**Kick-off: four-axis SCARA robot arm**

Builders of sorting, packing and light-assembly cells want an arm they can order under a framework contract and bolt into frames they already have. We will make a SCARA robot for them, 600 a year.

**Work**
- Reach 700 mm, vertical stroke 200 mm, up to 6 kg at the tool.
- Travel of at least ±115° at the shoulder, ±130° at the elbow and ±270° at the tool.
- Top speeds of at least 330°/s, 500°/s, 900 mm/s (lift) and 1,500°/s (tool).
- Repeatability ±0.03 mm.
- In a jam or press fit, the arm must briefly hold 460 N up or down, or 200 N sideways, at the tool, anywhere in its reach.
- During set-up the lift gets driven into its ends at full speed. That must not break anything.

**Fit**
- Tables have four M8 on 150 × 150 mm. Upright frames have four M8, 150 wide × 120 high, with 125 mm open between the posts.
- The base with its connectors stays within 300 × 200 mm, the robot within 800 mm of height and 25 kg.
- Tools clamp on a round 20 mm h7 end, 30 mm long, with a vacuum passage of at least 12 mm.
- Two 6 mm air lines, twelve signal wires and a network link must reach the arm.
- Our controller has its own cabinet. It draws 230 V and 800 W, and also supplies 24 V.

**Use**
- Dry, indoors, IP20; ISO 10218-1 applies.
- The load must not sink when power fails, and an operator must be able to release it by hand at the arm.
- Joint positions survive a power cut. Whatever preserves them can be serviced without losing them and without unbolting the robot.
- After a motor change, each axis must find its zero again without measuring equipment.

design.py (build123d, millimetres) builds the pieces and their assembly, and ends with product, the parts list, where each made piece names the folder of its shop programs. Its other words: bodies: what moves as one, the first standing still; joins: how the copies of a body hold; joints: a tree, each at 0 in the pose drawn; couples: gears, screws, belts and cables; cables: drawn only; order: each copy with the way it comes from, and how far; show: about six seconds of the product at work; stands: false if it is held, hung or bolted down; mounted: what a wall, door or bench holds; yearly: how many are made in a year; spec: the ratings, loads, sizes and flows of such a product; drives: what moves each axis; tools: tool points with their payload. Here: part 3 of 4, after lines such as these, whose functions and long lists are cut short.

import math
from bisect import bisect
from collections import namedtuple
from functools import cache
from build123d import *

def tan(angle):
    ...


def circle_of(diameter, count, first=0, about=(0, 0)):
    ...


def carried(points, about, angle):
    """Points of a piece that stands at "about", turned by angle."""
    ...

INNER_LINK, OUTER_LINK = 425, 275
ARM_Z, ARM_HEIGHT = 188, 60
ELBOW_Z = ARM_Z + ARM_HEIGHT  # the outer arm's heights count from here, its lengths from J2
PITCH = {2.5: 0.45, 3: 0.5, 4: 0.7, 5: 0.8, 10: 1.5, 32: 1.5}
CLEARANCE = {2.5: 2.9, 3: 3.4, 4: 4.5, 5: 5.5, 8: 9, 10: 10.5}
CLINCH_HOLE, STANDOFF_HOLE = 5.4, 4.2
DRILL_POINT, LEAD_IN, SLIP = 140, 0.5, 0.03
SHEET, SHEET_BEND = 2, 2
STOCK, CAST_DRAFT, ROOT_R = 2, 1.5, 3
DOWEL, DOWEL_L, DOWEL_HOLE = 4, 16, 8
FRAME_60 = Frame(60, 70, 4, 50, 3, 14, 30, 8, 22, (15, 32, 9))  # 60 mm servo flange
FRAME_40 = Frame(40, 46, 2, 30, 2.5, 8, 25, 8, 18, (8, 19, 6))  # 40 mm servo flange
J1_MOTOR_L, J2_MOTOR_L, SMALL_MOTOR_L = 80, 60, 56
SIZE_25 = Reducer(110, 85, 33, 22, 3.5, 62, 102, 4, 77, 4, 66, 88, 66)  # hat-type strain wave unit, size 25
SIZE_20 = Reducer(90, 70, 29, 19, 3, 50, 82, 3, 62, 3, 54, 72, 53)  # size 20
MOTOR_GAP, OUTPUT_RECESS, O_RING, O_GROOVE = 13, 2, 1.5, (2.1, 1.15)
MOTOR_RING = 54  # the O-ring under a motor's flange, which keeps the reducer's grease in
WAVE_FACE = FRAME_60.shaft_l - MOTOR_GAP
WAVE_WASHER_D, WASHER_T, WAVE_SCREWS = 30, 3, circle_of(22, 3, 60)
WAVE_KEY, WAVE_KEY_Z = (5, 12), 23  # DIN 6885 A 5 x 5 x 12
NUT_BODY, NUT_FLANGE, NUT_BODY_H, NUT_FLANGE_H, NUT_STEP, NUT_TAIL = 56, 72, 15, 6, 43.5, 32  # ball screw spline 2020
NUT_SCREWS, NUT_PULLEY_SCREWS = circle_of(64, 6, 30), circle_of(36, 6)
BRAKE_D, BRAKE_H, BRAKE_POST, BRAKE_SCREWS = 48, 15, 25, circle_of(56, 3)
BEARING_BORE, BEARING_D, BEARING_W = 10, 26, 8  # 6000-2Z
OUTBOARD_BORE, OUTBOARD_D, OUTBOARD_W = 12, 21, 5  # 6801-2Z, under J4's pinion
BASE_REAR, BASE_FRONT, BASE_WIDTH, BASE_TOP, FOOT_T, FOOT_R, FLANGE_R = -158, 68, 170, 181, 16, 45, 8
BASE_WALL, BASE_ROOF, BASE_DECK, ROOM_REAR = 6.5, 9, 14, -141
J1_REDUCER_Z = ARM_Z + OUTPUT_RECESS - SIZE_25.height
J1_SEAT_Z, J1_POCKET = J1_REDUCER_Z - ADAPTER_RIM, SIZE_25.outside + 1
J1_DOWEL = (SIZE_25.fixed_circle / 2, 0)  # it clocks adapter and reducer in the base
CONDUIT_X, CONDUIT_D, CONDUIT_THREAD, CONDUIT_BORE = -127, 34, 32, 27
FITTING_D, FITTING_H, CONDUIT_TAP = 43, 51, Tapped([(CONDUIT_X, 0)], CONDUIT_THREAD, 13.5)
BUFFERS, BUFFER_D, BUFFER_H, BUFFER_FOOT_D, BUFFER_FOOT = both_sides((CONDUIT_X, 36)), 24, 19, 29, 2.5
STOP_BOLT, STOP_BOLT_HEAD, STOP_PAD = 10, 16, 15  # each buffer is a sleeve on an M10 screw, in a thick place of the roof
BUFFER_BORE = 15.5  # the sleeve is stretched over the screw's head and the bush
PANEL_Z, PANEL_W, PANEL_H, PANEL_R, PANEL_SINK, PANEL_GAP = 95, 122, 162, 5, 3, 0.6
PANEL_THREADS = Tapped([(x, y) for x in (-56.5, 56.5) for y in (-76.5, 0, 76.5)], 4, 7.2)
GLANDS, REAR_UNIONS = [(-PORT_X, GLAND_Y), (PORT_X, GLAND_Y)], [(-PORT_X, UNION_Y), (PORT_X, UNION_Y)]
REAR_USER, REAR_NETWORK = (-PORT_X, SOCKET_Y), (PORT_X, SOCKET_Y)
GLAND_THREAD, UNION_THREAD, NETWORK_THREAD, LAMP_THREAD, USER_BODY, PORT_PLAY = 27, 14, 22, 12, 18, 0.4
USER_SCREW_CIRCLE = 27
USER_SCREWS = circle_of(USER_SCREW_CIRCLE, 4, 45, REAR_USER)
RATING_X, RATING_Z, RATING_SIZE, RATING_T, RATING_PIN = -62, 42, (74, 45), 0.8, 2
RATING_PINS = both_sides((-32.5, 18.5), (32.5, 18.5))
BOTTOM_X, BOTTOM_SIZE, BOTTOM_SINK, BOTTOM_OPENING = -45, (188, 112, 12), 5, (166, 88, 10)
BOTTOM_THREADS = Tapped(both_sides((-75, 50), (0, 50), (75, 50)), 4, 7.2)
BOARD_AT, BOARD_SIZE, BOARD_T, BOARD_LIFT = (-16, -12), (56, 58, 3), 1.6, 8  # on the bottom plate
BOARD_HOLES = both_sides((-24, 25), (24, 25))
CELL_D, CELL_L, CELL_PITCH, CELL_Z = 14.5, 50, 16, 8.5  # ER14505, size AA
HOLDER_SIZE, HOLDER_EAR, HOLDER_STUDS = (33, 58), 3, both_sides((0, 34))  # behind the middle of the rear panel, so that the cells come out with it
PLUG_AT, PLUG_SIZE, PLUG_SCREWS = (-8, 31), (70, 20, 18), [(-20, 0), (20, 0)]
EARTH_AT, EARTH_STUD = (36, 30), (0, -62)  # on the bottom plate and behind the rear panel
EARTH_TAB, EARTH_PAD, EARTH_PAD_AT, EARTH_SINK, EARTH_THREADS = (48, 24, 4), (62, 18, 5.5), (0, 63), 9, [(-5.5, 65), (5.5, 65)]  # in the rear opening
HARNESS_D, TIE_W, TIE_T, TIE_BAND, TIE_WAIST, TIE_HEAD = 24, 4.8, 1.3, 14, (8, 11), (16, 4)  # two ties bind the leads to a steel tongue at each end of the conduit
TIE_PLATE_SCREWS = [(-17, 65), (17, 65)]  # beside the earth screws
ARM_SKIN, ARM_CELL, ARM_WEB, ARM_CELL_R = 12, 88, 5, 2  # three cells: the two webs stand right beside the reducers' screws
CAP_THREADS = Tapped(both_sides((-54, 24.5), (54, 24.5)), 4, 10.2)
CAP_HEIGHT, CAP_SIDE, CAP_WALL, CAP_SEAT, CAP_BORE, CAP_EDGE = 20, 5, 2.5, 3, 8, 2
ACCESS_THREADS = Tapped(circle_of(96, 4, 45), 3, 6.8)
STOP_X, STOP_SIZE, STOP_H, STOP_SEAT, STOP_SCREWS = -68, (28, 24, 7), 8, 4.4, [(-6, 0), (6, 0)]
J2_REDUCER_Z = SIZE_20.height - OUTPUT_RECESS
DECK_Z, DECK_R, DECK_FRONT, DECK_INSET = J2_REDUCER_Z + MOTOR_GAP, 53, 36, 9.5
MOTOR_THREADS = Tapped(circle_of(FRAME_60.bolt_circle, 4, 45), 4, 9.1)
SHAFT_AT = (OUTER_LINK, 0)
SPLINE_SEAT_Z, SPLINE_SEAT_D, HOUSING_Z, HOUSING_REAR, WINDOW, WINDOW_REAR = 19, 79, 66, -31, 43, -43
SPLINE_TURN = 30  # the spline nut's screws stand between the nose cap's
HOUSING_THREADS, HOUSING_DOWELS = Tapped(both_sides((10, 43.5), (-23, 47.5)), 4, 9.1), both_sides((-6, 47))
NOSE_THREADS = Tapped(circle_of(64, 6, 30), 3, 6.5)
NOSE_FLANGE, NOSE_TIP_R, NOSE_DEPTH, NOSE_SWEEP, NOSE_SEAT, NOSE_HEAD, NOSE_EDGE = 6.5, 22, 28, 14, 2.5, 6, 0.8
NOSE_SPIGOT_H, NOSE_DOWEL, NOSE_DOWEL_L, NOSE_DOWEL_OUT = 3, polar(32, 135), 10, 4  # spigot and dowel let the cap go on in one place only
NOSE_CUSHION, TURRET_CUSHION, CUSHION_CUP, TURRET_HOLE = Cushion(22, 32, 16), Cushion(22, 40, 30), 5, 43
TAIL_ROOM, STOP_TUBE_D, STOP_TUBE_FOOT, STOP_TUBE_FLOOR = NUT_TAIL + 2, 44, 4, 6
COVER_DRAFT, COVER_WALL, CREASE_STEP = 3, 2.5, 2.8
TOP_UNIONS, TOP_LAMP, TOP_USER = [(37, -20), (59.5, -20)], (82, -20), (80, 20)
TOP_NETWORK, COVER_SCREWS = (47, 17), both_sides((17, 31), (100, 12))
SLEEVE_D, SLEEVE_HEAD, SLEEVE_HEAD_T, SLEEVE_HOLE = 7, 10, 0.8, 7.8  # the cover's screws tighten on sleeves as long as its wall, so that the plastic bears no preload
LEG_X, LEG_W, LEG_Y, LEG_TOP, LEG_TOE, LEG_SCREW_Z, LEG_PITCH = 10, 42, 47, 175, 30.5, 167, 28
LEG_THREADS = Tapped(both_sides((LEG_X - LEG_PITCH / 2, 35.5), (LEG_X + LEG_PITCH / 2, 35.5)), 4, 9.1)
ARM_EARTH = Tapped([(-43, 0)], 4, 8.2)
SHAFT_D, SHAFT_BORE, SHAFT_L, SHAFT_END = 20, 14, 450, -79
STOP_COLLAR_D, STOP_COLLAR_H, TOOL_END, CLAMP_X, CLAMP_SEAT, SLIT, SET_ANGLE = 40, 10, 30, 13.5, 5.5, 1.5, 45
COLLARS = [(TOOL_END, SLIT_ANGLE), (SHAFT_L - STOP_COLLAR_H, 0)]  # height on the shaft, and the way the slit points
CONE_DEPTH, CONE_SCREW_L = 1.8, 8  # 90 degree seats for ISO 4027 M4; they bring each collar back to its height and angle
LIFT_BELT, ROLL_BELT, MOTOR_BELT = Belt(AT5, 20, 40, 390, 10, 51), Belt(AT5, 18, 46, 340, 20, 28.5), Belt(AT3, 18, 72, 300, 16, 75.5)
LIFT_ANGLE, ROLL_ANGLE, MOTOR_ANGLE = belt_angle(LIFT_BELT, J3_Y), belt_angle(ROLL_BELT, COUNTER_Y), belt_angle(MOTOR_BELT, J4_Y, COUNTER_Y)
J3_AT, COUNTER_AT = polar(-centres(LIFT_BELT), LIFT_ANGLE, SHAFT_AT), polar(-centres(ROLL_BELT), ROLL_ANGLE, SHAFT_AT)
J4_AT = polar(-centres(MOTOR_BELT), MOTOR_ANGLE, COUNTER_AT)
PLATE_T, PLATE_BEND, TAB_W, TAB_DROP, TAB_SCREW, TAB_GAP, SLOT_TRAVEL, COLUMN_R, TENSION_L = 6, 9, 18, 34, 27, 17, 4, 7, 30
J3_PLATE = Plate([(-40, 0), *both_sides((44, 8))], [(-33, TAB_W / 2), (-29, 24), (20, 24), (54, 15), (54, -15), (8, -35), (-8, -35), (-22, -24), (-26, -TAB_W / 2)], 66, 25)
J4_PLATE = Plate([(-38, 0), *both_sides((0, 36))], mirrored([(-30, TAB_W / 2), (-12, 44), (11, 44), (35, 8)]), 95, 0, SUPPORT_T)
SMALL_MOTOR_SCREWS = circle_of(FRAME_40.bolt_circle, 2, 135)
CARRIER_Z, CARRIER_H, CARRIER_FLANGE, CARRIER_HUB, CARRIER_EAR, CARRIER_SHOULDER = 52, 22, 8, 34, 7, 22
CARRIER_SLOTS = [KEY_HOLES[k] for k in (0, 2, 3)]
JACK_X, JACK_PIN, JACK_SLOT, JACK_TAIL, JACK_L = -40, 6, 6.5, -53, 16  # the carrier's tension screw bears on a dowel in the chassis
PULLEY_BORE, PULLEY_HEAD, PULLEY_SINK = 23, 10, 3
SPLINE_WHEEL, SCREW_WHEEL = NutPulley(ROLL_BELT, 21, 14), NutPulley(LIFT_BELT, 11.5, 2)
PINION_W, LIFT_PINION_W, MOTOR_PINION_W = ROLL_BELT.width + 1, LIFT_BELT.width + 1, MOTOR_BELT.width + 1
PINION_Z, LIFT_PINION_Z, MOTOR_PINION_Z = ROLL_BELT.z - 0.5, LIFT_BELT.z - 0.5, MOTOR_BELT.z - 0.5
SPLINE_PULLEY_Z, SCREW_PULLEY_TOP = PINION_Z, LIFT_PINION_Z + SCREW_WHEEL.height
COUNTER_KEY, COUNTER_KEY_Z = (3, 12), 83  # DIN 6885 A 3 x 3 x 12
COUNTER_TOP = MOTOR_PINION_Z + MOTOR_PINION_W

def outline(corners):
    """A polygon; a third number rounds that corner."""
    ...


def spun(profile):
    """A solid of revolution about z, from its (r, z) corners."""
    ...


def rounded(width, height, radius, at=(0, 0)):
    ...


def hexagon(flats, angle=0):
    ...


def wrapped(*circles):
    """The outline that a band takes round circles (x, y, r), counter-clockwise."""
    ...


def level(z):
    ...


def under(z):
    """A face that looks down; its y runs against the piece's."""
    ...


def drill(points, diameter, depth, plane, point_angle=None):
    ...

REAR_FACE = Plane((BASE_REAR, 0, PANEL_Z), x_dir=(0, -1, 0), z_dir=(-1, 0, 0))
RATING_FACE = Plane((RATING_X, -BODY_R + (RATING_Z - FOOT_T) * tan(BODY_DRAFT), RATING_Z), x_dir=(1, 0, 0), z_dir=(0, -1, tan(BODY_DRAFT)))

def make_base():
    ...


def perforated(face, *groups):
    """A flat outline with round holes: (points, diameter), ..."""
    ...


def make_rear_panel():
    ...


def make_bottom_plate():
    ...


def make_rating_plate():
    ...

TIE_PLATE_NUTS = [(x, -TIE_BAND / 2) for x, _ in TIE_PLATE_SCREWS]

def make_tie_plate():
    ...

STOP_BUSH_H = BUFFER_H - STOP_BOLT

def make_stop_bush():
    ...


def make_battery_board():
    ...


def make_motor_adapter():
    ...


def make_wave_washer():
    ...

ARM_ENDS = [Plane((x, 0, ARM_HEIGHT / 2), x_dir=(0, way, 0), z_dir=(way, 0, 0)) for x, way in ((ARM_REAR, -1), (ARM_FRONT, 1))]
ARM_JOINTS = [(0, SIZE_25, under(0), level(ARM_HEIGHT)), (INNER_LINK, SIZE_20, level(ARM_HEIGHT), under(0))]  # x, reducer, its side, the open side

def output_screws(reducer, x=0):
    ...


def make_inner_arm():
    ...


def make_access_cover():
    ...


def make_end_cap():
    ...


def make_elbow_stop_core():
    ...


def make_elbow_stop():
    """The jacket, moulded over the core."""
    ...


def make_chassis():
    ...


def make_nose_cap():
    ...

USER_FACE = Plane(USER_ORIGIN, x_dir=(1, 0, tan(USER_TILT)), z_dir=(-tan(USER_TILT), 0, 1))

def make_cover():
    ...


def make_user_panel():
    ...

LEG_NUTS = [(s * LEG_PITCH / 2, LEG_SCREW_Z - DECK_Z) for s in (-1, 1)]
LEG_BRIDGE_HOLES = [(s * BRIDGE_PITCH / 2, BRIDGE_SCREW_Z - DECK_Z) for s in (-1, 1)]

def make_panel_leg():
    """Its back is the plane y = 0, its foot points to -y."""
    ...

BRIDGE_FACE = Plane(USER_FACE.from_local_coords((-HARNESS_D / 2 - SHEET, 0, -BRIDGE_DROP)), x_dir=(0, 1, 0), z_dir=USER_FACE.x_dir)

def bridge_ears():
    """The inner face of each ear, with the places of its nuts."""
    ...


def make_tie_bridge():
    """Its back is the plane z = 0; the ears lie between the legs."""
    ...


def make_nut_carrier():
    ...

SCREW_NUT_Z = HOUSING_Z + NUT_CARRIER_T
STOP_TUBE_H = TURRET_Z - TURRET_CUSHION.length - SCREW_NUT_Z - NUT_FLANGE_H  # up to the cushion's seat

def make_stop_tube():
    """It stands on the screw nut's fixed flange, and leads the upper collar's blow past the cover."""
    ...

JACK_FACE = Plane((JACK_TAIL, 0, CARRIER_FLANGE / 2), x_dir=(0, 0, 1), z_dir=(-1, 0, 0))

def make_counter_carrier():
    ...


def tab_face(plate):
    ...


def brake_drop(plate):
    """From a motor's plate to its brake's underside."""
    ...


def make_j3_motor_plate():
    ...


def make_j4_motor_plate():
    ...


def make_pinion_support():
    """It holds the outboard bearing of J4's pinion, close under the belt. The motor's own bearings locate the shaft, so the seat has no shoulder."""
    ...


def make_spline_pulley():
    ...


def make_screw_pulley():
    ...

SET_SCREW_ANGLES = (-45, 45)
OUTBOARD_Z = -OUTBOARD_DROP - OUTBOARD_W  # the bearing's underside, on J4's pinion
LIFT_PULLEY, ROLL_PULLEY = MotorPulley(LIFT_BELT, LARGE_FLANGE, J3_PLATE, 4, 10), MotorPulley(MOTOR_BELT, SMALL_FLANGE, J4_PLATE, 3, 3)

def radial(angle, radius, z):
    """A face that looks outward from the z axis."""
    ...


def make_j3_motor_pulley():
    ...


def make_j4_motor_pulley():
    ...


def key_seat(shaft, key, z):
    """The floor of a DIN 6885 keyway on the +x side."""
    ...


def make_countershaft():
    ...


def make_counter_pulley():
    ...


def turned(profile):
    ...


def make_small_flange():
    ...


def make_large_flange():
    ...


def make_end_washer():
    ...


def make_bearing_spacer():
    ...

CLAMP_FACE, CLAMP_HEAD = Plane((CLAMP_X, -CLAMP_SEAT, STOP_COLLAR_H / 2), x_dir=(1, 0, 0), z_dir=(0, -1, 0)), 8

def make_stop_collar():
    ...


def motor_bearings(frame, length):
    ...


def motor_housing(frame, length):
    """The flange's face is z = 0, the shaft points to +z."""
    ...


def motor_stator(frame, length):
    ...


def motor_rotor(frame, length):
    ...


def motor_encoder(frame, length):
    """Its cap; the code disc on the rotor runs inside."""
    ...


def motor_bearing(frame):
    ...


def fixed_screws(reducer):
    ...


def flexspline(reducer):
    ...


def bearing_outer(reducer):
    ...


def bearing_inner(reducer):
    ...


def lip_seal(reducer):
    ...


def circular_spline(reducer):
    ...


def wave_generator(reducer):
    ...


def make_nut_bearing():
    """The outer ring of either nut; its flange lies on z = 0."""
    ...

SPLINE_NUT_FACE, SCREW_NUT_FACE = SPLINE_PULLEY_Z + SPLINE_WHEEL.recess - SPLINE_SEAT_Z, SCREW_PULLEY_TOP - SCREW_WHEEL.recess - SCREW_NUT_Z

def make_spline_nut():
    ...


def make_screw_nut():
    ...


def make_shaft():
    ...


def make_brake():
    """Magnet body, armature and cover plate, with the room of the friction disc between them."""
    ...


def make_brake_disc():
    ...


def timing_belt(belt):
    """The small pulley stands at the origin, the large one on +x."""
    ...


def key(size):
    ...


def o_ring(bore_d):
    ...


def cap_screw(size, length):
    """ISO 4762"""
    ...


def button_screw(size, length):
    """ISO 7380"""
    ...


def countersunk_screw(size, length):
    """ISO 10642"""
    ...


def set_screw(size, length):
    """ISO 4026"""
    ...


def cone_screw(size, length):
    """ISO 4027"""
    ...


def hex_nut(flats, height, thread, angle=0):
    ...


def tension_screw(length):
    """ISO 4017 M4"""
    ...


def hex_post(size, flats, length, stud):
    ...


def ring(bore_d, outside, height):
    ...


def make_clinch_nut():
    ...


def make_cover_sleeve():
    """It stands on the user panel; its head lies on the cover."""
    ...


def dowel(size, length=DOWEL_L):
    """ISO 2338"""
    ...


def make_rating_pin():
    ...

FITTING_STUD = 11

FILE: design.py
def make_conduit_fitting():
    r, bore_r = FITTING_D / 2, CONDUIT_BORE / 2
    with BuildPart() as fitting:
        add(spun([(bore_r, -FITTING_STUD, LEAD_IN), (CONDUIT_THREAD / 2, -FITTING_STUD, LEAD_IN), (CONDUIT_THREAD / 2, 0), (r - 0.5, 0), (r - 0.5, 2), (r - 1.5, 2), (r - 1.5, 17),
                  (r, 17), (r, FITTING_H, LEAD_IN), (CONDUIT_D / 2 + 0.2, FITTING_H), (CONDUIT_D / 2 + 0.2, 20), (bore_r, 20)]))
        extrude(level(9) * perforated(hexagon(FITTING_D - 1), ([(0, 0)], CONDUIT_BORE)), 8.5)
        for angle in (30, 150, 270):  # windows with the catches that hold the conduit
            for z, depth, height in ((38.5, 1, 10), (42, 3, 3), (34.5, 3, 2)):
                extrude(radial(angle, r, z) * rounded(height, 12.5, 0.3), -depth - 1, mode=Mode.SUBTRACT)
    return fitting.part


def make_buffer():
    bore_r, height = BUFFER_BORE / 2, BUFFER_H - BUFFER_FOOT
    return turned([(bore_r, 0), (BUFFER_D / 2, 0), (BUFFER_D / 2, height, 1), (bore_r, height)])


def cushion(size):
    return ring(size.bore, size.outside, size.length)


GLAND_L, GLAND_BORE = 28, 15


def make_gland():
    with BuildPart() as gland:
        revolve(Plane.XZ * outline([(GLAND_BORE / 2, -10), (GLAND_THREAD / 2, -10), (GLAND_THREAD / 2, 0), (16, 0), (16, 8), (17.6, 8, 1), (17.6, GLAND_L, 8.5), (GLAND_BORE / 2, GLAND_L)]), Axis.Z)
        extrude(perforated(hexagon(36), ([(0, 0)], GLAND_BORE)), 6)
    return gland.part


UNION_BACK, REAR_UNION_L, TOP_UNION_L = 16, 13, 18


def air_union(length):
    with BuildPart() as union:
        add(spun([(3.05, -UNION_BACK), (5.2, -UNION_BACK), (5.2, 3 - UNION_BACK), (UNION_THREAD / 2, 3 - UNION_BACK, LEAD_IN), (UNION_THREAD / 2, 0), (9.5, 0), (9.5, 1),
                  (UNION_THREAD / 2, 1), (UNION_THREAD / 2, length - 4, 1), (3.8, length - 4), (3.8, length - 1.2), (5.4, length - 1.2), (5.4, length), (3.05, length),
                  (3.05, 4), (2, 3), (2, -3), (3.05, -4)]))
        extrude(level(1) * perforated(hexagon(16), ([(0, 0)], 8)), 3)
    return union.part


SOCKET_BACK = 16


def make_network_socket():
    with BuildPart() as socket:
        add(spun([(0, -SOCKET_BACK), (NETWORK_THREAD / 2, -SOCKET_BACK, LEAD_IN), (NETWORK_THREAD / 2, 0), (13.5, 0), (13.5, 2.5, 0.8), (0, 2.5)]))
        extrude(level(2.5) * rounded(11.8, 8, 0.3, (0, 1)), -12, mode=Mode.SUBTRACT)  # RJ45
        extrude(level(2.5) * rounded(5, 6, 0.3, (0, -3)), -12, mode=Mode.SUBTRACT)
    return socket.part


USER_FLANGE_T = 2.5


def make_rear_user_socket():
    """With its dust cap and the cap's strap."""
    with BuildPart() as socket:
        extrude(rounded(25, 25, 3), USER_FLANGE_T)
        add(spun([(0, -SOCKET_BACK), (USER_BODY / 2, -SOCKET_BACK, LEAD_IN), (USER_BODY / 2, 0), (10.3, 0), (10.3, 11, 1.5), (0, 11)]))
        extrude(Plane.YZ * perforated(rounded(14, 10, 4.9, (14.5, 6)), ([(15.5, 6)], 6.5)), 2, both=True)
        drill(circle_of(USER_SCREW_CIRCLE, 4, 45), CLEARANCE[2.5], USER_FLANGE_T, level(USER_FLANGE_T))
    return socket.part


def make_top_user_socket():
    return turned([(0, -SOCKET_BACK), (UNION_THREAD / 2, -SOCKET_BACK, LEAD_IN), (UNION_THREAD / 2, 0), (9, 0), (9, 3), (7.5, 3), (7.5, 6), (8.7, 6), (8.7, 14.5, 1), (0, 14.5)])


def make_lamp():
    return turned([(0, -SOCKET_BACK), (LAMP_THREAD / 2, -SOCKET_BACK, LEAD_IN), (LAMP_THREAD / 2, 0), (8, 0), (8, 5), (7.5, 5), (7.5, 14, 0.5), (0, 14)])


def make_power_connector():
    """Socket block with its keyed plugs: the controller's cable and the robot's leads."""
    length, width, height = PLUG_SIZE
    with BuildPart() as block:
        extrude(rounded(length, width, 2), height - 7)
        extrude(rounded(16, width - 3, 1, (9 - length / 2, 0)), height)
        for k in range(7):
            extrude(rounded(6.6, width - 6, 1, (plug_x(k), 0)), height)
        drill(PLUG_SCREWS, 3, 8, under(0))
    return block.part


def plug_x(k):
    return 21.5 - PLUG_SIZE[0] / 2 + 7.4 * k


def make_cell():
    return turned([(0, 0), (CELL_D / 2, 0, LEAD_IN), (CELL_D / 2, CELL_L - 1.2, LEAD_IN), (2.5, CELL_L - 1.2), (2.5, CELL_L), (0, CELL_L)])


def make_cell_holder():
    """Two sprung cradles that reach past the cells' middle."""
    end = CELL_L / 2
    with BuildPart() as holder:
        extrude(rounded(*HOLDER_SIZE, 1), CELL_Z + 3)
        extrude(wrapped(*[(x, y, 4.5) for x, y in HOLDER_STUDS]), HOLDER_EAR)
        for side in (1, -1):
            cradle = spun([(0, -end), (2, -end), (2, -end - 2), (CELL_D / 2, -end - 2), (CELL_D / 2, end + 2), (2, end + 2), (2, end), (0, end)])
            add(Pos(side * CELL_PITCH / 2, 0, CELL_Z) * Rot(90, 0, 0) * cradle, mode=Mode.SUBTRACT)
        drill(HOLDER_STUDS, CLEARANCE[3], HOLDER_EAR, level(HOLDER_EAR))
        drill(HOLDER_STUDS, HOLDER_STUD_FOOT + 0.5, STUD_FOOT + 0.2, under(0))
    return holder.part


LUG_T, LUG_L, STUD_FOOT, STUD_L, EARTH_STUD_FOOT, HOLDER_STUD_FOOT = 0.8, 15, 0.8, 8, 9, 4.5


def weld_stud(size, foot):
    return turned([(0, 0), (foot / 2, 0), (foot / 2, STUD_FOOT), (size / 2, STUD_FOOT), (size / 2, STUD_L, LEAD_IN), (0, STUD_L)])


def make_harness_tie():
    """Drawn tight round the leads and the tongue behind them, it takes the conduit's pull and twist off the plugs."""
    def band(grow):
        return wrapped((0, 0, HARNESS_D / 2 + grow), *[(0.5 - HARNESS_D / 2 - SHEET, side * TIE_WAIST[0] / 2, 0.5 + grow) for side in (1, -1)])

    with BuildPart() as tie:
        with BuildSketch():
            add(band(TIE_T))
            add(rounded(6, 7, 0.5, (HARNESS_D / 2 + 1.5, 0)))
            add(band(0), mode=Mode.SUBTRACT)
        extrude(amount=TIE_W)
    return tie.part


def make_earth_lug():
    with BuildPart() as lug:
        extrude(perforated(wrapped((0, 0, 4), (7, 0, 2)), ([(0, 0)], 4.3)), LUG_T)
        extrude(Plane.YZ.offset(7) * rounded(4.4, 4.4, 2, (0, 2.2)), LUG_L - 7)
    return lug.part


# ================================================================ places
def spots(plane, points, turn=Location()):
    return [plane.location * Pos(*p) * turn for p in points]


FLIP = Rot(180, 0, 0)
ARM = Pos(0, 0, ARM_Z)
OUTER = Pos(INNER_LINK, 0, ELBOW_Z)
QUILL = OUTER * Pos(*SHAFT_AT)
REAR_PANEL = REAR_FACE.offset(-PANEL_SINK)
REAR_OUT = REAR_PANEL.offset(SHEET)
BOTTOM = Plane((BOTTOM_X, 0, BOTTOM_SINK - SHEET))
BOTTOM_IN = BOTTOM.offset(SHEET)
USER = Plane(OUTER * USER_FACE.location)
J1_REDUCER, J2_REDUCER = Pos(0, 0, J1_REDUCER_Z), OUTER * Pos(0, 0, J2_REDUCER_Z) * FLIP
J1_MOTOR, J2_MOTOR = J1_REDUCER * Pos(0, 0, -MOTOR_GAP), J2_REDUCER * Pos(0, 0, -MOTOR_GAP)
J2_HOUSING = J2_MOTOR * Rot(0, 0, 180)
J3_UNIT, J4_UNIT = OUTER * Pos(*J3_AT) * Rot(0, 0, LIFT_ANGLE), OUTER * Pos(*J4_AT)
COUNTER = OUTER * Pos(*COUNTER_AT) * Rot(0, 0, ROLL_ANGLE)
CARRIER = COUNTER * Pos(0, 0, CARRIER_Z)
J3_PLATE_AT, J4_PLATE_AT = J3_UNIT * Pos(0, 0, J3_PLATE.z), J4_UNIT * Pos(0, 0, J4_PLATE.z)
J3_MOTOR, J4_MOTOR = [at * Pos(0, 0, PLATE_T) * FLIP for at in (J3_PLATE_AT, J4_PLATE_AT)]
PLATES = [(J3_PLATE_AT, J3_PLATE), (J4_PLATE_AT, J4_PLATE)]
BRAKES = [place * Pos(0, 0, -brake_drop(plate)) * Rot(0, 0, plate.brake_angle) for place, plate in PLATES]
COLUMN_SIDE = COLUMN_R + (STOCK + TAB_SCREW - PLATE_T + 2) * tan(CAST_DRAFT)  # where a tension screw bears
SPLINE_NUT, SCREW_NUT = QUILL * Pos(0, 0, SPLINE_SEAT_Z), QUILL * Pos(0, 0, SCREW_NUT_Z)
SPLINE_PULLEY, SCREW_PULLEY = QUILL * Pos(0, 0, SPLINE_PULLEY_Z), QUILL * Pos(0, 0, SCREW_PULLEY_TOP) * FLIP
SPLINE_BEARING = SPLINE_NUT * Rot(0, 0, SPLINE_TURN)
STOP_TUBE = SCREW_NUT * Pos(0, 0, NUT_FLANGE_H)
STOP_COLLARS = [QUILL * Pos(0, 0, SHAFT_END + z) * Rot(0, 0, angle) for z, angle in COLLARS]
LEGS = [OUTER * Pos(LEG_X, 0, DECK_Z) * Rot(0, 0, angle) * Pos(0, LEG_Y) for angle in (0, 180)]
ACCESS_COVERS = [ARM * access.location * Pos(x, 0, -SHEET) for x, _, _, access in ARM_JOINTS]
EARTH_STUD_AT, HOLDER = REAR_PANEL.location * Pos(*EARTH_STUD) * FLIP, REAR_PANEL.location * FLIP
EARTH_LUGS = [BOTTOM_IN.location * Pos(*EARTH_AT, 2) * Rot(0, 0, -90), OUTER * Pos(*ARM_EARTH.points[0], DECK_Z) * Rot(0, 0, 90),
              EARTH_STUD_AT * Pos(0, 0, STUD_FOOT) * Rot(0, 0, -90), *spots(REAR_FACE.offset(-EARTH_SINK), EARTH_THREADS, Rot(0, 0, -90))]
TIE_PLATE = Plane((ROOM_REAR, 0, PANEL_Z + TIE_PLATE_SCREWS[0][1] - TIE_BAND / 2), x_dir=(0, -1, 0), z_dir=(1, 0, 0))
TIE_BRIDGE = OUTER * BRIDGE_FACE.location
HARNESS_TIES = [at * Pos(0, along, SHEET + HARNESS_D / 2) * Rot(-90, 0, -90) for at in (TIE_PLATE.location, TIE_BRIDGE) for along in (0, TIE_WAIST[1] - TIE_W)]
SHAFT_FLAT = FRAME_40.shaft / 2 - 0.5


def around(place, points, z=0, turn=Location()):
    return [place * Pos(x, y, z) * turn for x, y in points]


def flanges(place, width):
    return [place * FLIP, place * Pos(0, 0, width)]


def set_screws(place, pulley):
    return [place * radial(angle, SHAFT_FLAT + pulley.set_screw_l, (pulley.belt.width + 1) / 2).location * set_screw(pulley.set_screw, pulley.set_screw_l) for angle in SET_SCREW_ANGLES]


J3_PINION, J4_PINION, COUNTERSHAFT = J3_UNIT * Pos(0, 0, LIFT_PINION_Z), J4_UNIT * Pos(0, 0, MOTOR_PINION_Z), COUNTER * Pos(0, 0, PINION_Z)

if __name__ == "__main__":
    m3x8, m3x10, m4x8, m4x12, m4x16 = button_screw(3, 8), cap_screw(3, 10), button_screw(4, 8), cap_screw(4, 12), cap_screw(4, 16)
    m4x10, m4x20, m5x20, washer = cap_screw(4, 10), cap_screw(4, 20), cap_screw(5, 20), ring(5.3, 10, 1)
    m4x35, m3x25, m3x16, sunk, m4_nut = cap_screw(4, 35), cap_screw(3, 25), cap_screw(3, 16), countersunk_screw(3, 8), hex_nut(7, 3.2, 4)
    fitting, network_socket, clinch_nut, end_cap = make_conduit_fitting(), make_network_socket(), make_clinch_nut(), make_end_cap()
    nut_bearing, wave_washer, access_cover, collar, leg = make_nut_bearing(), make_wave_washer(), make_access_cover(), make_stop_collar(), make_panel_leg()
    small_flange, large_flange, union_nut, network_nut = make_small_flange(), make_large_flange(), hex_nut(17, 3, UNION_THREAD), hex_nut(27, 4, NETWORK_THREAD)
    assembly = Compound(children=[
        make_base(),  # Base-1
        REAR_PANEL.location * make_rear_panel(),  # Rear panel-1
        *[at * m4x8 for at in spots(REAR_OUT, PANEL_THREADS.points)],  # Rear panel screw
        *[at * make_gland() for at in spots(REAR_OUT, GLANDS)],  # Cable gland
        *[at * hex_nut(32, 5, GLAND_THREAD) for at in spots(REAR_PANEL, GLANDS, FLIP)],  # Gland nut
        *[at * air_union(REAR_UNION_L) for at in spots(REAR_OUT, REAR_UNIONS)],  # Rear air union
        *[at * union_nut for at in spots(REAR_PANEL, REAR_UNIONS, FLIP)],  # Rear union nut
        REAR_OUT.location * Pos(*REAR_NETWORK) * network_socket,  # Network socket-1
        REAR_PANEL.location * Pos(*REAR_NETWORK) * FLIP * network_nut,  # Network socket nut-1
        REAR_OUT.location * Pos(*REAR_USER) * make_rear_user_socket(),  # Rear user socket-1
        *[at * button_screw(2.5, 8) for at in spots(REAR_OUT.offset(USER_FLANGE_T), USER_SCREWS)],  # User socket screw
        *[at * hex_nut(5, 2, 2.5) for at in spots(REAR_PANEL, USER_SCREWS, FLIP)],  # User socket nut
        EARTH_STUD_AT * weld_stud(4, EARTH_STUD_FOOT),  # Earth stud-1
        EARTH_LUGS[2] * Pos(0, 0, LUG_T) * hex_nut(7, 3.2, 4, 30),  # Earth stud nut-1
        *[at * weld_stud(3, HOLDER_STUD_FOOT) for at in around(HOLDER, HOLDER_STUDS)],  # Holder stud
        HOLDER * make_cell_holder(),  # Cell holder-1
        *[at * hex_nut(5.5, 2.4, 3) for at in around(HOLDER, HOLDER_STUDS, HOLDER_EAR)],  # Holder nut
        *[HOLDER * Pos(s * CELL_PITCH / 2, CELL_L / 2, CELL_Z) * Rot(90, 0, 0) * make_cell() for s in (-1, 1)],  # Encoder cell
        RATING_FACE.location * make_rating_plate(),  # Rating plate-1
        *[at * make_rating_pin() for at in spots(RATING_FACE.offset(RATING_T), RATING_PINS)],  # Rating plate pin
        *[at * make_stop_bush() for at in spots(level(BASE_TOP), BUFFERS)],  # J1 stop bush
        *[at * cap_screw(STOP_BOLT, 25) for at in spots(level(BASE_TOP + STOP_BUSH_H), BUFFERS)],  # J1 stop screw
        *[at * make_buffer() for at in spots(level(BASE_TOP + BUFFER_FOOT), BUFFERS)],  # J1 buffer
        TIE_PLATE.location * make_tie_plate(),  # Tie plate-1
        *[at * clinch_nut for at in spots(TIE_PLATE.offset(SHEET), TIE_PLATE_NUTS)],  # Tie plate nut
        *[at * button_screw(4, 16) for at in spots(REAR_FACE.offset(-EARTH_SINK), TIE_PLATE_SCREWS)],  # Tie plate screw
        Pos(CONDUIT_X, 0, BASE_TOP) * fitting,  # Conduit fitting-1
        BOTTOM.location * make_bottom_plate(),  # Bottom plate-1
        *[at * m4x8 for at in spots(BOTTOM, BOTTOM_THREADS.points, FLIP)],  # Bottom plate screw
        *[at * ring(3, STANDOFF_HOLE, BOARD_LIFT) for at in spots(BOTTOM, carried(BOARD_HOLES, BOARD_AT, 0))],  # Board standoff
        BOTTOM.location * Pos(*BOARD_AT, BOARD_LIFT) * make_battery_board(),  # Battery board-1
        *[at * m3x8 for at in spots(BOTTOM.offset(BOARD_LIFT + BOARD_T), carried(BOARD_HOLES, BOARD_AT, 0))],  # Board screw
        BOTTOM_IN.location * Pos(*PLUG_AT) * make_power_connector(),  # Power connector-1
        *[at * m3x8 for at in spots(BOTTOM, carried(PLUG_SCREWS, PLUG_AT, 0), FLIP)],  # Holder screw
        BOTTOM_IN.location * Pos(*EARTH_AT) * clinch_nut,  # Earth nut-1
        *[at * make_earth_lug() for at in EARTH_LUGS],  # Earth lug
        EARTH_LUGS[0] * Pos(0, 0, LUG_T) * button_screw(4, 6),  # Bottom plate earth screw-1
        *[at * Pos(0, 0, LUG_T) * m4x8 for at in EARTH_LUGS[3:]],  # Base earth screw
        J1_MOTOR * motor_housing(FRAME_60, J1_MOTOR_L),  # J1 motor-1
        J1_MOTOR * motor_stator(FRAME_60, J1_MOTOR_L),  # J1 stator-1
        J1_MOTOR * motor_rotor(FRAME_60, J1_MOTOR_L),  # J1 rotor-1
        J1_MOTOR * motor_encoder(FRAME_60, J1_MOTOR_L),  # J1 encoder-1
        *[J1_MOTOR * Pos(0, 0, z) * motor_bearing(FRAME_60) for z in motor_bearings(FRAME_60, J1_MOTOR_L)],  # J1 motor bearing
        J1_MOTOR * make_motor_adapter(),  # Motor adapter-1
        Pos(*J1_DOWEL, J1_SEAT_Z - DOWEL_HOLE + 1) * dowel(DOWEL),  # J1 dowel-1
        *[at * m4x16 for at in around(J1_MOTOR, MOTOR_THREADS.points, -FRAME_60.flange, FLIP)],  # J1 motor screw
        J1_REDUCER * flexspline(SIZE_25),  # J1 flexspline-1
        J1_REDUCER * bearing_outer(SIZE_25),  # J1 crossed roller outer ring-1
        J1_REDUCER * bearing_inner(SIZE_25),  # J1 crossed roller inner ring-1
        J1_REDUCER * lip_seal(SIZE_25),  # J1 lip seal-1
        J1_REDUCER * circular_spline(SIZE_25),  # J1 circular spline-1
        J1_REDUCER * wave_generator(SIZE_25),  # J1 wave generator-1
        J1_REDUCER * Pos(0, 0, O_GROOVE[1] / 2) * o_ring(SIZE_25.flange_ring),  # J1 flange O-ring-1
        J1_REDUCER * Pos(0, 0, SIZE_25.height - O_GROOVE[1] / 2) * o_ring(SIZE_25.output_ring),  # J1 output O-ring-1
        *[at * Pos(0, 0, O_GROOVE[1] / 2) * o_ring(MOTOR_RING) for at in (J1_MOTOR, J2_MOTOR)],  # Motor O-ring
        *[at * m4x35 for at in around(J1_REDUCER, fixed_screws(SIZE_25), SIZE_25.ring)],  # J1 reducer screw
        *[at * key_seat(FRAME_60.shaft, WAVE_KEY, WAVE_KEY_Z).location * key(WAVE_KEY) for at in (J1_MOTOR, J2_MOTOR)],  # Wave generator key
        *[at * Pos(0, 0, WAVE_FACE) * wave_washer for at in (J1_REDUCER, J2_REDUCER)],  # Wave generator washer
        *[at * Pos(0, 0, WAVE_FACE + WASHER_T) * m4x12 for at in (J1_REDUCER, J2_REDUCER)],  # Shaft end screw
        *[at * m3x10 for reducer in (J1_REDUCER, J2_REDUCER) for at in around(reducer, WAVE_SCREWS, WAVE_FACE + WASHER_T)],  # Wave generator screw
        ARM * make_inner_arm(),  # Inner arm-1
        *[at * m4x20 for at in around(ARM, output_screws(SIZE_25), ARM_SKIN)],  # J1 output screw
        *[at * m3x16 for at in around(ARM, output_screws(SIZE_20, INNER_LINK), ARM_HEIGHT - ARM_SKIN, FLIP)],  # J2 output screw
        *[at * access_cover for at in ACCESS_COVERS],  # Access cover
        *[at * sunk for cover in ACCESS_COVERS for at in around(cover, ACCESS_THREADS.points, SHEET)],  # Access cover screw
        *[ARM * end.location * end_cap for end in ARM_ENDS],  # End cap
        *[ARM * at * m4x12 for end in ARM_ENDS for at in spots(end.offset(CAP_SEAT), CAP_THREADS.points)],  # End cap screw
        OUTER * Pos(STOP_X, 0) * make_elbow_stop(),  # Elbow stop-1
        OUTER * Pos(STOP_X, 0) * make_elbow_stop_core(),  # Elbow stop core-1
        *[at * m4x16 for at in around(OUTER * Pos(STOP_X, 0), STOP_SCREWS, STOP_SEAT)],  # Elbow stop screw
        OUTER * make_chassis(),  # Chassis-1
        J2_REDUCER * flexspline(SIZE_20),  # J2 flexspline-1
        J2_REDUCER * bearing_outer(SIZE_20),  # J2 crossed roller outer ring-1
        J2_REDUCER * bearing_inner(SIZE_20),  # J2 crossed roller inner ring-1
        J2_REDUCER * lip_seal(SIZE_20),  # J2 lip seal-1
        J2_REDUCER * circular_spline(SIZE_20),  # J2 circular spline-1
        J2_REDUCER * wave_generator(SIZE_20),  # J2 wave generator-1
        J2_REDUCER * Pos(0, 0, O_GROOVE[1] / 2) * o_ring(SIZE_20.flange_ring),  # J2 flange O-ring-1
        J2_REDUCER * Pos(0, 0, SIZE_20.height - O_GROOVE[1] / 2) * o_ring(SIZE_20.output_ring),  # J2 output O-ring-1
        *[at * m3x25 for at in around(J2_REDUCER, fixed_screws(SIZE_20), SIZE_20.ring)],  # J2 reducer screw
        J2_HOUSING * motor_housing(FRAME_60, J2_MOTOR_L),  # J2 motor-1
        J2_HOUSING * motor_stator(FRAME_60, J2_MOTOR_L),  # J2 stator-1
        J2_MOTOR * motor_rotor(FRAME_60, J2_MOTOR_L),  # J2 rotor-1
        J2_HOUSING * motor_encoder(FRAME_60, J2_MOTOR_L),  # J2 encoder-1
        *[J2_MOTOR * Pos(0, 0, z) * motor_bearing(FRAME_60) for z in motor_bearings(FRAME_60, J2_MOTOR_L)],  # J2 motor bearing
        *[at * m4x16 for at in around(J2_MOTOR, MOTOR_THREADS.points, -FRAME_60.flange, FLIP)],  # J2 motor screw
        *[at * nut_bearing for at in (SPLINE_BEARING, SCREW_NUT)],  # Nut bearing
        SPLINE_NUT * make_spline_nut(),  # Spline nut-1
        SCREW_NUT * make_screw_nut(),  # Screw nut-1
        *[at * button_screw(4, 16) for at in around(SPLINE_BEARING, NUT_SCREWS, NUT_FLANGE_H)],  # Nut flange screw
        STOP_TUBE * make_stop_tube(),  # Stop tube-1
        *[at * m4x20 for at in around(STOP_TUBE, NUT_SCREWS, STOP_TUBE_FOOT)],  # Stop tube screw
        STOP_TUBE * Pos(0, 0, STOP_TUBE_H) * cushion(TURRET_CUSHION),  # Turret cushion-1
        QUILL * Pos(0, 0, SHAFT_END) * make_shaft(),  # Shaft-1
        *[at * collar for at in STOP_COLLARS],  # Stop collar
        *[at * CLAMP_FACE.location * m4x12 for at in STOP_COLLARS],  # Collar screw
        *[at * radial(SET_ANGLE, SHAFT_D / 2 - CONE_DEPTH + CONE_SCREW_L, STOP_COLLAR_H / 2).location * cone_screw(4, CONE_SCREW_L) for at in STOP_COLLARS],  # Collar set screw
        SPLINE_PULLEY * make_spline_pulley(),  # Spline pulley-1
        *[at * button_screw(5, 10) for at in around(SPLINE_PULLEY, NUT_PULLEY_SCREWS, SPLINE_WHEEL.height - PULLEY_SINK)],  # Spline pulley screw
        SCREW_PULLEY * make_screw_pulley(),  # Screw pulley-1
        *[at * button_screw(5, 12) for at in around(SCREW_PULLEY, NUT_PULLEY_SCREWS, SCREW_WHEEL.height - PULLEY_SINK)],  # Screw pulley screw
        QUILL * Pos(0, 0, HOUSING_Z) * make_nut_carrier(),  # Nut carrier-1
        *[at * m4x20 for at in around(SCREW_NUT, HOUSING_THREADS.points)],  # Nut carrier screw
        *[at * dowel(DOWEL) for at in around(QUILL, HOUSING_DOWELS, HOUSING_Z - DOWEL_HOLE + 1)],  # Nut carrier dowel
        QUILL * Pos(*NOSE_DOWEL, -NOSE_DOWEL_OUT) * dowel(DOWEL, NOSE_DOWEL_L),  # Nose cap dowel-1
        QUILL * make_nose_cap(),  # Nose cap-1
        *[at * cap_screw(3, 8) for at in around(QUILL, NOSE_THREADS.points, -NOSE_SEAT, FLIP)],  # Nose cap screw
        QUILL * Pos(0, 0, -NOSE_DEPTH) * cushion(NOSE_CUSHION),  # Nose cushion-1
        CARRIER * make_counter_carrier(),  # Countershaft carrier-1
        CARRIER * Pos(JACK_X, 0, -DOWEL_HOLE) * dowel(JACK_PIN),  # Carrier dowel-1

        CARRIER * JACK_FACE.offset(JACK_TAIL - JACK_X + JACK_PIN / 2 + JACK_L).location * tension_screw(JACK_L),  # Carrier tension screw-1
        *[at * washer for at in around(COUNTER, CARRIER_SLOTS, CARRIER_Z + CARRIER_FLANGE)],  # Carrier washer
        *[at * m5x20 for at in around(COUNTER, CARRIER_SLOTS, CARRIER_Z + CARRIER_FLANGE + 1)],  # Carrier screw
        *[COUNTER * Pos(0, 0, CARRIER_Z + z) * ring(15.7, BEARING_D, BEARING_W) for z in (0, CARRIER_H - BEARING_W)],  # Bearing outer ring
        *[COUNTER * Pos(0, 0, CARRIER_Z + z) * ring(BEARING_BORE, 15.1, BEARING_W) for z in (0, CARRIER_H - BEARING_W)],  # Bearing inner ring
        COUNTER * Pos(0, 0, CARRIER_Z + BEARING_W) * make_bearing_spacer(),  # Bearing spacer-1
        COUNTERSHAFT * make_countershaft(),  # Countershaft-1
        COUNTER * key_seat(BEARING_BORE, COUNTER_KEY, COUNTER_KEY_Z).location * key(COUNTER_KEY),  # Countershaft key-1
        COUNTER * Pos(0, 0, CARRIER_Z + CARRIER_H) * make_counter_pulley(),  # Countershaft pulley-1
        COUNTER * Pos(0, 0, COUNTER_TOP) * make_end_washer(),  # Countershaft washer-1
        COUNTER * Pos(0, 0, COUNTER_TOP + WASHER_T) * m4x12,  # Countershaft screw-1
        *[at * small_flange for at in flanges(COUNTERSHAFT, PINION_W) + flanges(J4_PINION, MOTOR_PINION_W)],  # Small pulley flange
        *[at * large_flange for at in flanges(J3_PINION, LIFT_PINION_W)],  # Large pulley flange
        J3_PLATE_AT * make_j3_motor_plate(),  # J3 motor plate-1
        J4_PLATE_AT * make_j4_motor_plate(),  # J4 motor plate-1
        *[at * washer for place, plate in PLATES for at in around(place, plate.columns, PLATE_T)],  # Plate washer
        *[at * cap_screw(5, 16) for place, plate in PLATES for at in around(place, plate.columns, PLATE_T + 1)],  # Plate screw
        *[place * tab_face(plate).offset(TENSION_L + COLUMN_SIDE - TAB_GAP - PLATE_BEND - PLATE_T).location * tension_screw(TENSION_L) for place, plate in PLATES],  # Tension screw
        *[at * m4_nut for at in (*(place * tab_face(plate).location for place, plate in PLATES), CARRIER * JACK_FACE.location)],  # Tension nut
        *[at * motor_housing(FRAME_40, SMALL_MOTOR_L) for at in (J3_MOTOR, J4_MOTOR)],  # Wrist motor
        *[at * motor_stator(FRAME_40, SMALL_MOTOR_L) for at in (J3_MOTOR, J4_MOTOR)],  # Wrist stator
        *[at * motor_rotor(FRAME_40, SMALL_MOTOR_L) for at in (J3_MOTOR, J4_MOTOR)],  # Wrist rotor
        *[at * motor_encoder(FRAME_40, SMALL_MOTOR_L) for at in (J3_MOTOR, J4_MOTOR)],  # Wrist encoder
        *[at * Pos(0, 0, z) * motor_bearing(FRAME_40) for at in (J3_MOTOR, J4_MOTOR) for z in motor_bearings(FRAME_40, SMALL_MOTOR_L)],  # Wrist motor bearing
        *[at * cap_screw(4, 14) for place, _ in PLATES for at in around(place, SMALL_MOTOR_SCREWS, PLATE_T + FRAME_40.flange)],  # Wrist motor screw
        J3_PINION * make_j3_motor_pulley(),  # J3 motor pulley-1
        *set_screws(J3_PINION, LIFT_PULLEY),  # J3 pulley set screw
        J4_PINION * make_j4_motor_pulley(),  # J4 motor pulley-1
        *set_screws(J4_PINION, ROLL_PULLEY),  # J4 pulley set screw
        J4_PINION * Pos(0, 0, OUTBOARD_Z) * ring(OUTBOARD_BORE, 14.9, OUTBOARD_W),  # Pinion bearing inner ring-1
        J4_PINION * Pos(0, 0, OUTBOARD_Z) * ring(15.4, OUTBOARD_D, OUTBOARD_W),  # Pinion bearing outer ring-1
        BRAKES[1] * Pos(0, 0, BRAKE_H) * make_pinion_support(),  # Pinion support-1
        *[at * hex_post(4, 7, BRAKE_POST, 6) for place, plate in PLATES for at in around(place * Rot(0, 0, plate.brake_angle), BRAKE_SCREWS, 0, FLIP * Rot(0, 0, 30))],  # Brake post
        *[at * make_brake() for at in BRAKES],  # Brake
        *[place * Pos(0, 0, -brake_drop(plate)) * make_brake_disc() for place, plate in PLATES],  # Brake disc
        *[at * cap_screw(4, 25) for brake in BRAKES for at in around(brake, BRAKE_SCREWS, 0, FLIP)],  # Brake screw
        J3_UNIT * Pos(0, 0, LIFT_BELT.z) * timing_belt(LIFT_BELT),  # J3 belt-1
        COUNTER * Pos(0, 0, ROLL_BELT.z) * timing_belt(ROLL_BELT),  # J4 output belt-1
        J4_UNIT * Pos(0, 0, MOTOR_BELT.z) * Rot(0, 0, MOTOR_ANGLE) * timing_belt(MOTOR_BELT),  # J4 motor belt-1
        *[at * leg for at in LEGS],  # Panel leg
        *[at * m4x10 for at in around(OUTER, LEG_THREADS.points, DECK_Z + SHEET)],  # Leg foot screw
        *[place * at * clinch_nut for place in LEGS for at in spots(Plane.XZ.offset(SHEET), LEG_NUTS)],  # Leg nut
        *[place * at * m4x8 for place in LEGS for at in spots(Plane.XZ.offset(-SHEET), LEG_NUTS, FLIP)],  # User panel screw
        TIE_BRIDGE * make_tie_bridge(),  # Tie bridge-1
        *[TIE_BRIDGE * at * clinch_nut for face, nuts in bridge_ears() for at in spots(face, nuts)],  # Tie bridge nut
        *[place * at * m4x8 for place in LEGS for at in spots(Plane.XZ, LEG_BRIDGE_HOLES, FLIP)],  # Tie bridge screw
        EARTH_LUGS[1] * Pos(0, 0, LUG_T) * m4x8,  # Arm earth screw-1
        USER.location * make_user_panel(),  # User panel-1
        *[at * clinch_nut for at in spots(USER.offset(-SHEET), COVER_SCREWS, FLIP)],  # Cover nut
        USER.location * Rot(0, 0, 30) * fitting,  # Conduit fitting-2
        USER.offset(-SHEET).location * FLIP * hex_nut(38, 6, CONDUIT_THREAD, 30),  # Conduit nut-1
        *[at * air_union(TOP_UNION_L) for at in spots(USER, TOP_UNIONS)],  # Top air union
        USER.location * Pos(*TOP_USER) * make_top_user_socket(),  # Top user socket-1
        *[at * union_nut for at in spots(USER.offset(-SHEET), [*TOP_UNIONS, TOP_USER], FLIP)],  # Top union nut
        USER.location * Pos(*TOP_NETWORK) * network_socket,  # Network socket-2
        USER.offset(-SHEET).location * Pos(*TOP_NETWORK) * FLIP * network_nut,  # Network socket nut-2
        USER.location * Pos(*TOP_LAMP) * make_lamp(),  # Lamp button-1
        USER.offset(-SHEET).location * Pos(*TOP_LAMP) * FLIP * hex_nut(14, 3, LAMP_THREAD),  # Lamp nut-1
        *[at * make_harness_tie() for at in HARNESS_TIES],  # Harness tie
        OUTER * make_cover(),  # Cover-1
        *[at * make_cover_sleeve() for at in spots(USER, COVER_SCREWS)],  # Cover sleeve
        *[at * m4x8 for at in spots(USER.offset(COVER_WALL + SLEEVE_HEAD_T), COVER_SCREWS)],  # Cover screw
    ])


# ================================================================ product
def copies(name, last, first=1):
    return [f"{name}-{k}" for k in range(first, last + 1)]


def thread(size, start, end, pitch=None, male=False):
    return {"male": male, "d": size, "pitch": pitch or PITCH[size], "from": list(start), "to": list(end)}


def threads(points, size, start, end):
    return [thread(size, (x, y, start), (x, y, end)) for x, y in points]


def stud(size, pitch, length, start=0):
    return [thread(size, (0, 0, start), (0, 0, -length), pitch, male=True)]


def made(folder, material, finish):
    return {"folder": folder, "material": material, "finish": finish}


def bought(name, grams, finish="steel", material="steel", **more):
    return {"bought": name, "grams": grams, "finish": finish, "material": material, **more}


def panel_nut(size, pitch, height, grams, finish, material):
    return bought(f"locknut M{size}x{pitch}", grams, finish, material, threads=[thread(size, (0, 0, 0), (0, 0, height), pitch)])


def post(size, length, stud_l, grams):
    return bought(f"hexagon spacer M{size} x {length}, male and female", grams, "zinc steel",
                  threads=[*stud(size, None, stud_l), thread(size, (0, 0, length), (0, 0, length - 14))])


def servo(prefix, name, frame, housing, stator, rotor, encoder, bearing):
    end = [thread(4, (0, 0, frame.shaft_l), (0, 0, frame.shaft_l - 12))] * (frame is FRAME_60)
    return {f"{prefix} motor": bought(name, housing, "black paint", "aluminium"), f"{prefix} stator": bought(name, stator, "copper"),
            f"{prefix} rotor": bought(name, rotor, threads=end), f"{prefix} encoder": bought(name, encoder, "black plastic", "PA6-GF30"),
            f"{prefix} motor bearing": bought(name, bearing)}


def strain_wave(prefix, name, reducer, flex, outer, inner, spline, wave):
    return {f"{prefix} flexspline": bought(name, flex), f"{prefix} crossed roller outer ring": bought(name, outer, "blackened steel"),
            f"{prefix} crossed roller inner ring": bought(name, inner), f"{prefix} lip seal": bought(name, 4, "black rubber", "rubber NBR"),
            f"{prefix} circular spline": bought(name, spline, threads=threads(output_screws(reducer), reducer.output_screw, reducer.height, reducer.ring)),
            f"{prefix} wave generator": bought(name, wave, threads=threads(WAVE_SCREWS, 3, WAVE_FACE, WAVE_FACE - 10)),
            f"{prefix} flange O-ring": {"bought": f"ORING {reducer.flange_ring}x{O_RING}"}, f"{prefix} output O-ring": {"bought": f"ORING {reducer.output_ring}x{O_RING}"}}


PALE, BLUE, BLACK = "#d2ced3", "#1557d8", "black plastic"
SCREW_SPLINE = "ball screw spline 2020, hollow, 450 long, ends machined with a flat and three cone seats, tool end 20 h7 over 30 mm, with rotary screw nut and spline nut"
BRAKE = "spring-applied holding brake 24 V 6 W, 0.6 N m, 48 across, for a 10 mm square"
# Screws that clamp only sheet stretch too little to stay tight, so they are bought with a polyamide patch (DIN 267-28), which can be undone for service and doesn't attack the cover.
PATCH = "with polyamide thread lock patch"
STANDARD = {
    f"ISO7380 M4x8 {PATCH}": ["Rear panel screw", "Bottom plate screw", "User panel screw", "Tie bridge screw", "Base earth screw", "Arm earth screw", "Cover screw"],
    "ISO7380 M4x6": ["Bottom plate earth screw"], "ISO7380 M4x16": ["Tie plate screw", "Nut flange screw"], "ISO7380 M3x8": ["Holder screw", "Board screw"],
    "ISO7380 M5x10": ["Spline pulley screw"], "ISO7380 M5x12": ["Screw pulley screw"], "ISO4032 M2.5": ["User socket nut"], "ISO4032 M3": ["Holder nut"],
    "ISO7380 M2.5x8": ["User socket screw"], "ISO10642 M3x8": ["Access cover screw"],
    "ISO4762 M3x8": ["Nose cap screw"], "ISO4762 M3x10": ["Wave generator screw"], "ISO4762 M3x16": ["J2 output screw"], "ISO4762 M3x25": ["J2 reducer screw"],
    f"ISO4762 M4x10 {PATCH}": ["Leg foot screw"], "ISO4762 M4x12": ["Shaft end screw", "Countershaft screw", "End cap screw", "Collar screw"], "ISO4762 M4x14": ["Wrist motor screw"],
    "ISO4762 M4x16": ["J1 motor screw", "J2 motor screw", "Elbow stop screw"], "ISO4762 M4x20": ["J1 output screw", "Nut carrier screw", "Stop tube screw"],
    "ISO4762 M4x25": ["Brake screw"], "ISO4762 M4x35": ["J1 reducer screw"], "ISO4762 M5x16": ["Plate screw"],
    "ISO4762 M5x20": ["Carrier screw"], "ISO4762 M10x25": ["J1 stop screw"], "ISO4026 M3x3": ["J4 pulley set screw"],
    "ISO4026 M4x10": ["J3 pulley set screw"], "ISO4017 M4x16": ["Carrier tension screw"], "ISO4017 M4x30": ["Tension screw"],
    "ISO4032 M4": ["Tension nut", "Earth stud nut"], "ISO7089 M5": ["Carrier washer", "Plate washer"], "ISO2338 4x16": ["Nut carrier dowel", "J1 dowel"], "ISO2338 6x16": ["Carrier dowel"],
    "ISO2338 4x10": ["Nose cap dowel"], "CLINCH M4": ["Earth nut", "Leg nut", "Cover nut", "Tie plate nut", "Tie bridge nut"],
    "STANDOFF M3x8": ["Board standoff"], "BEARING 6000": ["Bearing outer ring", "Bearing inner ring"], "BEARING 6801": ["Pinion bearing outer ring", "Pinion bearing inner ring"]}
BRIGHT = ["Rear panel screw", "Bottom plate screw", "End cap screw", "Access cover screw", "Elbow stop screw", "Nose cap screw", "Cover screw", "Collar screw", "User socket screw"]
PIECES = {
    "Base": made("base", "aluminium A356", f"{PALE} paint"),
    "Rear panel": made("rear_panel", "steel DC01", f"{PALE} paint"),
    "Bottom plate": made("bottom_plate", "steel DC01", "zinc steel"),
    "Rating plate": made("rating_plate", "aluminium 5052-H32", f"{PALE} paint"),
    "Battery board": made("battery_board", "FR4", "green plastic"),
    "Tie plate": made("tie_plate", "steel DC01", "zinc steel"),
    "J1 stop bush": made("stop_bush", "free-cutting steel 11SMnPb30", "blackened steel"),
    "Motor adapter": made("motor_adapter", "aluminium 6061-T6", "aluminium"),
    "Wave generator washer": made("wave_washer", "free-cutting steel 11SMnPb30", "blackened steel"),
    "Inner arm": made("inner_arm", "aluminium 6063-T6", f"{PALE} paint"),
    "Access cover": made("access_cover", "aluminium 5052-H32", f"{PALE} paint"),
    "End cap": made("end_cap", "ABS", f"{BLUE} plastic"),
    "Elbow stop": made("elbow_stop", "TPU", "#c9c26a plastic"),
    "Elbow stop core": made("elbow_stop_core", "steel C45", "zinc steel"),
    "Chassis": made("chassis", "aluminium A356", f"{BLUE} paint"),
    "Nose cap": made("nose_cap", "aluminium 6061-T6", f"{BLUE} paint"),
    "Cover": made("cover", "PC-ABS V0", f"{PALE} plastic"),
    "User panel": made("user_panel", "steel DC01", "zinc steel"),
    "Panel leg": made("panel_leg", "steel DC01", "zinc steel"),
    "Tie bridge": made("tie_bridge", "steel DC01", "zinc steel"),
    "Nut carrier": made("nut_carrier", "aluminium 6061-T6", "aluminium"),
    "Stop tube": made("stop_tube", "aluminium 6061-T6", "aluminium"),
    "Countershaft carrier": made("counter_carrier", "aluminium 6061-T6", "aluminium"),
    "J3 motor plate": made("j3_motor_plate", "aluminium 5052-H32", "aluminium"),
    "J4 motor plate": made("j4_motor_plate", "aluminium 5052-H32", "aluminium"),
    "Pinion support": made("pinion_support", "aluminium 6061-T6", "aluminium"),
    "Spline pulley": made("spline_pulley", "aluminium 6061-T6", "aluminium"),
    "Screw pulley": made("screw_pulley", "aluminium 6061-T6", "aluminium"),
    "Countershaft pulley": made("counter_pulley", "aluminium 6061-T6", "aluminium"),
    "J3 motor pulley": made("j3_motor_pulley", "steel C45", "blackened steel"),
    "J4 motor pulley": made("j4_motor_pulley", "steel C45", "blackened steel"),
    "Countershaft": made("countershaft", "steel C45", "blackened steel"),
    "Small pulley flange": made("small_flange", "aluminium 6061-T6", "aluminium"),
    "Large pulley flange": made("large_flange", "aluminium 6061-T6", "aluminium"),
    "Bearing spacer": made("bearing_spacer", "free-cutting steel 11SMnPb30", "blackened steel"),
    "Countershaft washer": made("end_washer", "free-cutting steel 11SMnPb30", "blackened steel"),
    "Stop collar": made("stop_collar", "stainless steel 303", "stainless steel"),
    **{name: {"bought": size, **({"finish": "zinc steel"} if name in BRIGHT else {})} for size, names in STANDARD.items() for name in names},
    **servo("J1", "AC servo motor 230 V 400 W, 1.27 N m, 5000 rpm at most, 60 mm frame, with shaft seal and 17-bit absolute encoder", FRAME_60, 330, 520, 290, 70, 30),
    **servo("J2", "AC servo motor 230 V 200 W, 0.64 N m, 60 mm frame, with shaft seal and 17-bit absolute encoder", FRAME_60, 280, 290, 200, 70, 30),
    **servo("Wrist", "AC servo motor 230 V 100 W, 0.32 N m, 6000 rpm at most, 40 mm frame, with 17-bit absolute encoder", FRAME_40, 135, 130, 95, 35, 7),
    **strain_wave("J1", "high-torque strain wave reducer size 25, 80:1, 150 N m peak, hat type, with crossed roller bearing", SIZE_25, 180, 400, 290, 210, 226),
    **strain_wave("J2", "strain wave reducer size 20, 50:1, hat type, with crossed roller bearing", SIZE_20, 110, 240, 180, 130, 146),
    "Motor O-ring": {"bought": f"ORING {MOTOR_RING}x{O_RING}"},
    "Wave generator key": bought("parallel key DIN 6885 A 5x5x12", 2),
    "Countershaft key": bought("parallel key DIN 6885 A 3x3x12", 0.8),
    "Rating plate pin": bought("round head grooved pin ISO 8746 2x5", 0.2, "stainless steel", "stainless steel"),
    "Nut bearing": bought(SCREW_SPLINE, 230),
    "Spline nut": bought(SCREW_SPLINE, 350, threads=threads(NUT_PULLEY_SCREWS, 5, SPLINE_NUT_FACE, SPLINE_NUT_FACE - 8)),
    "Screw nut": bought(SCREW_SPLINE, 310, threads=threads(NUT_PULLEY_SCREWS, 5, SCREW_NUT_FACE, SCREW_NUT_FACE + 8)),
    "Shaft": bought(SCREW_SPLINE, 560),
    "Collar set screw": bought(f"hexagon socket set screw with cone point ISO 4027 M4x{CONE_SCREW_L}", 0.5, "blackened steel", threads=stud(4, None, CONE_SCREW_L - 2)),
    "Brake": bought(BRAKE, 170, "blackened steel"),
    "Brake disc": bought(BRAKE, 7, "brown plastic", "bakelite"),
    "J3 belt": bought("timing belt 10 AT5-390, polyurethane with steel cords", 13, "black rubber", "TPU"),
    "J4 output belt": bought("timing belt 20 AT5-340, polyurethane with steel cords", 23, "black rubber", "TPU"),
    "J4 motor belt": bought("timing belt 16 AT3-300, polyurethane with steel cords", 11, "black rubber", "TPU"),
    "Brake post": post(4, BRAKE_POST, 6, 7),
    "Cover sleeve": bought(f"headed compression limiter for M4, {SLEEVE_D} x {COVER_WALL}, head {SLEEVE_HEAD} x {SLEEVE_HEAD_T}", 0.8, "zinc steel"),
    "J1 buffer": bought("polyurethane buffer sleeve 24 x 15.5 x 16.5, 90 Shore A", 5, "black rubber", "TPU"),
    "Turret cushion": bought("cellular polyurethane ring buffer 40 x 22 x 30, 650 kg/m3", 17, f"{PALE} plastic", "foam"),
    "Nose cushion": bought("polyurethane buffer sleeve 32 x 22 x 16, 92 Shore A", 8, "black rubber", "TPU"),
    "Conduit fitting": bought("swivel fitting M32x1.5 for 34 mm conduit", 38, BLACK, "PA6", threads=stud(CONDUIT_THREAD, 1.5, FITTING_STUD)),
    "Conduit nut": panel_nut(CONDUIT_THREAD, 1.5, 6, 4, BLACK, "PA6"),
    "Cable gland": bought("cable gland M27x1.5", 24, "dark grey plastic", "PA6", threads=stud(GLAND_THREAD, 1.5, 10)),
    "Gland nut": panel_nut(GLAND_THREAD, 1.5, 5, 2, BLACK, "PA6"),
    "Rear air union": bought("bulkhead push-in union 6 mm, M14x1, short", 20, "nickel", "brass", threads=stud(UNION_THREAD, 1, UNION_BACK - 3)),
    "Top air union": bought("bulkhead push-in union 6 mm, M14x1, long", 24, "nickel", "brass", threads=stud(UNION_THREAD, 1, UNION_BACK - 3)),
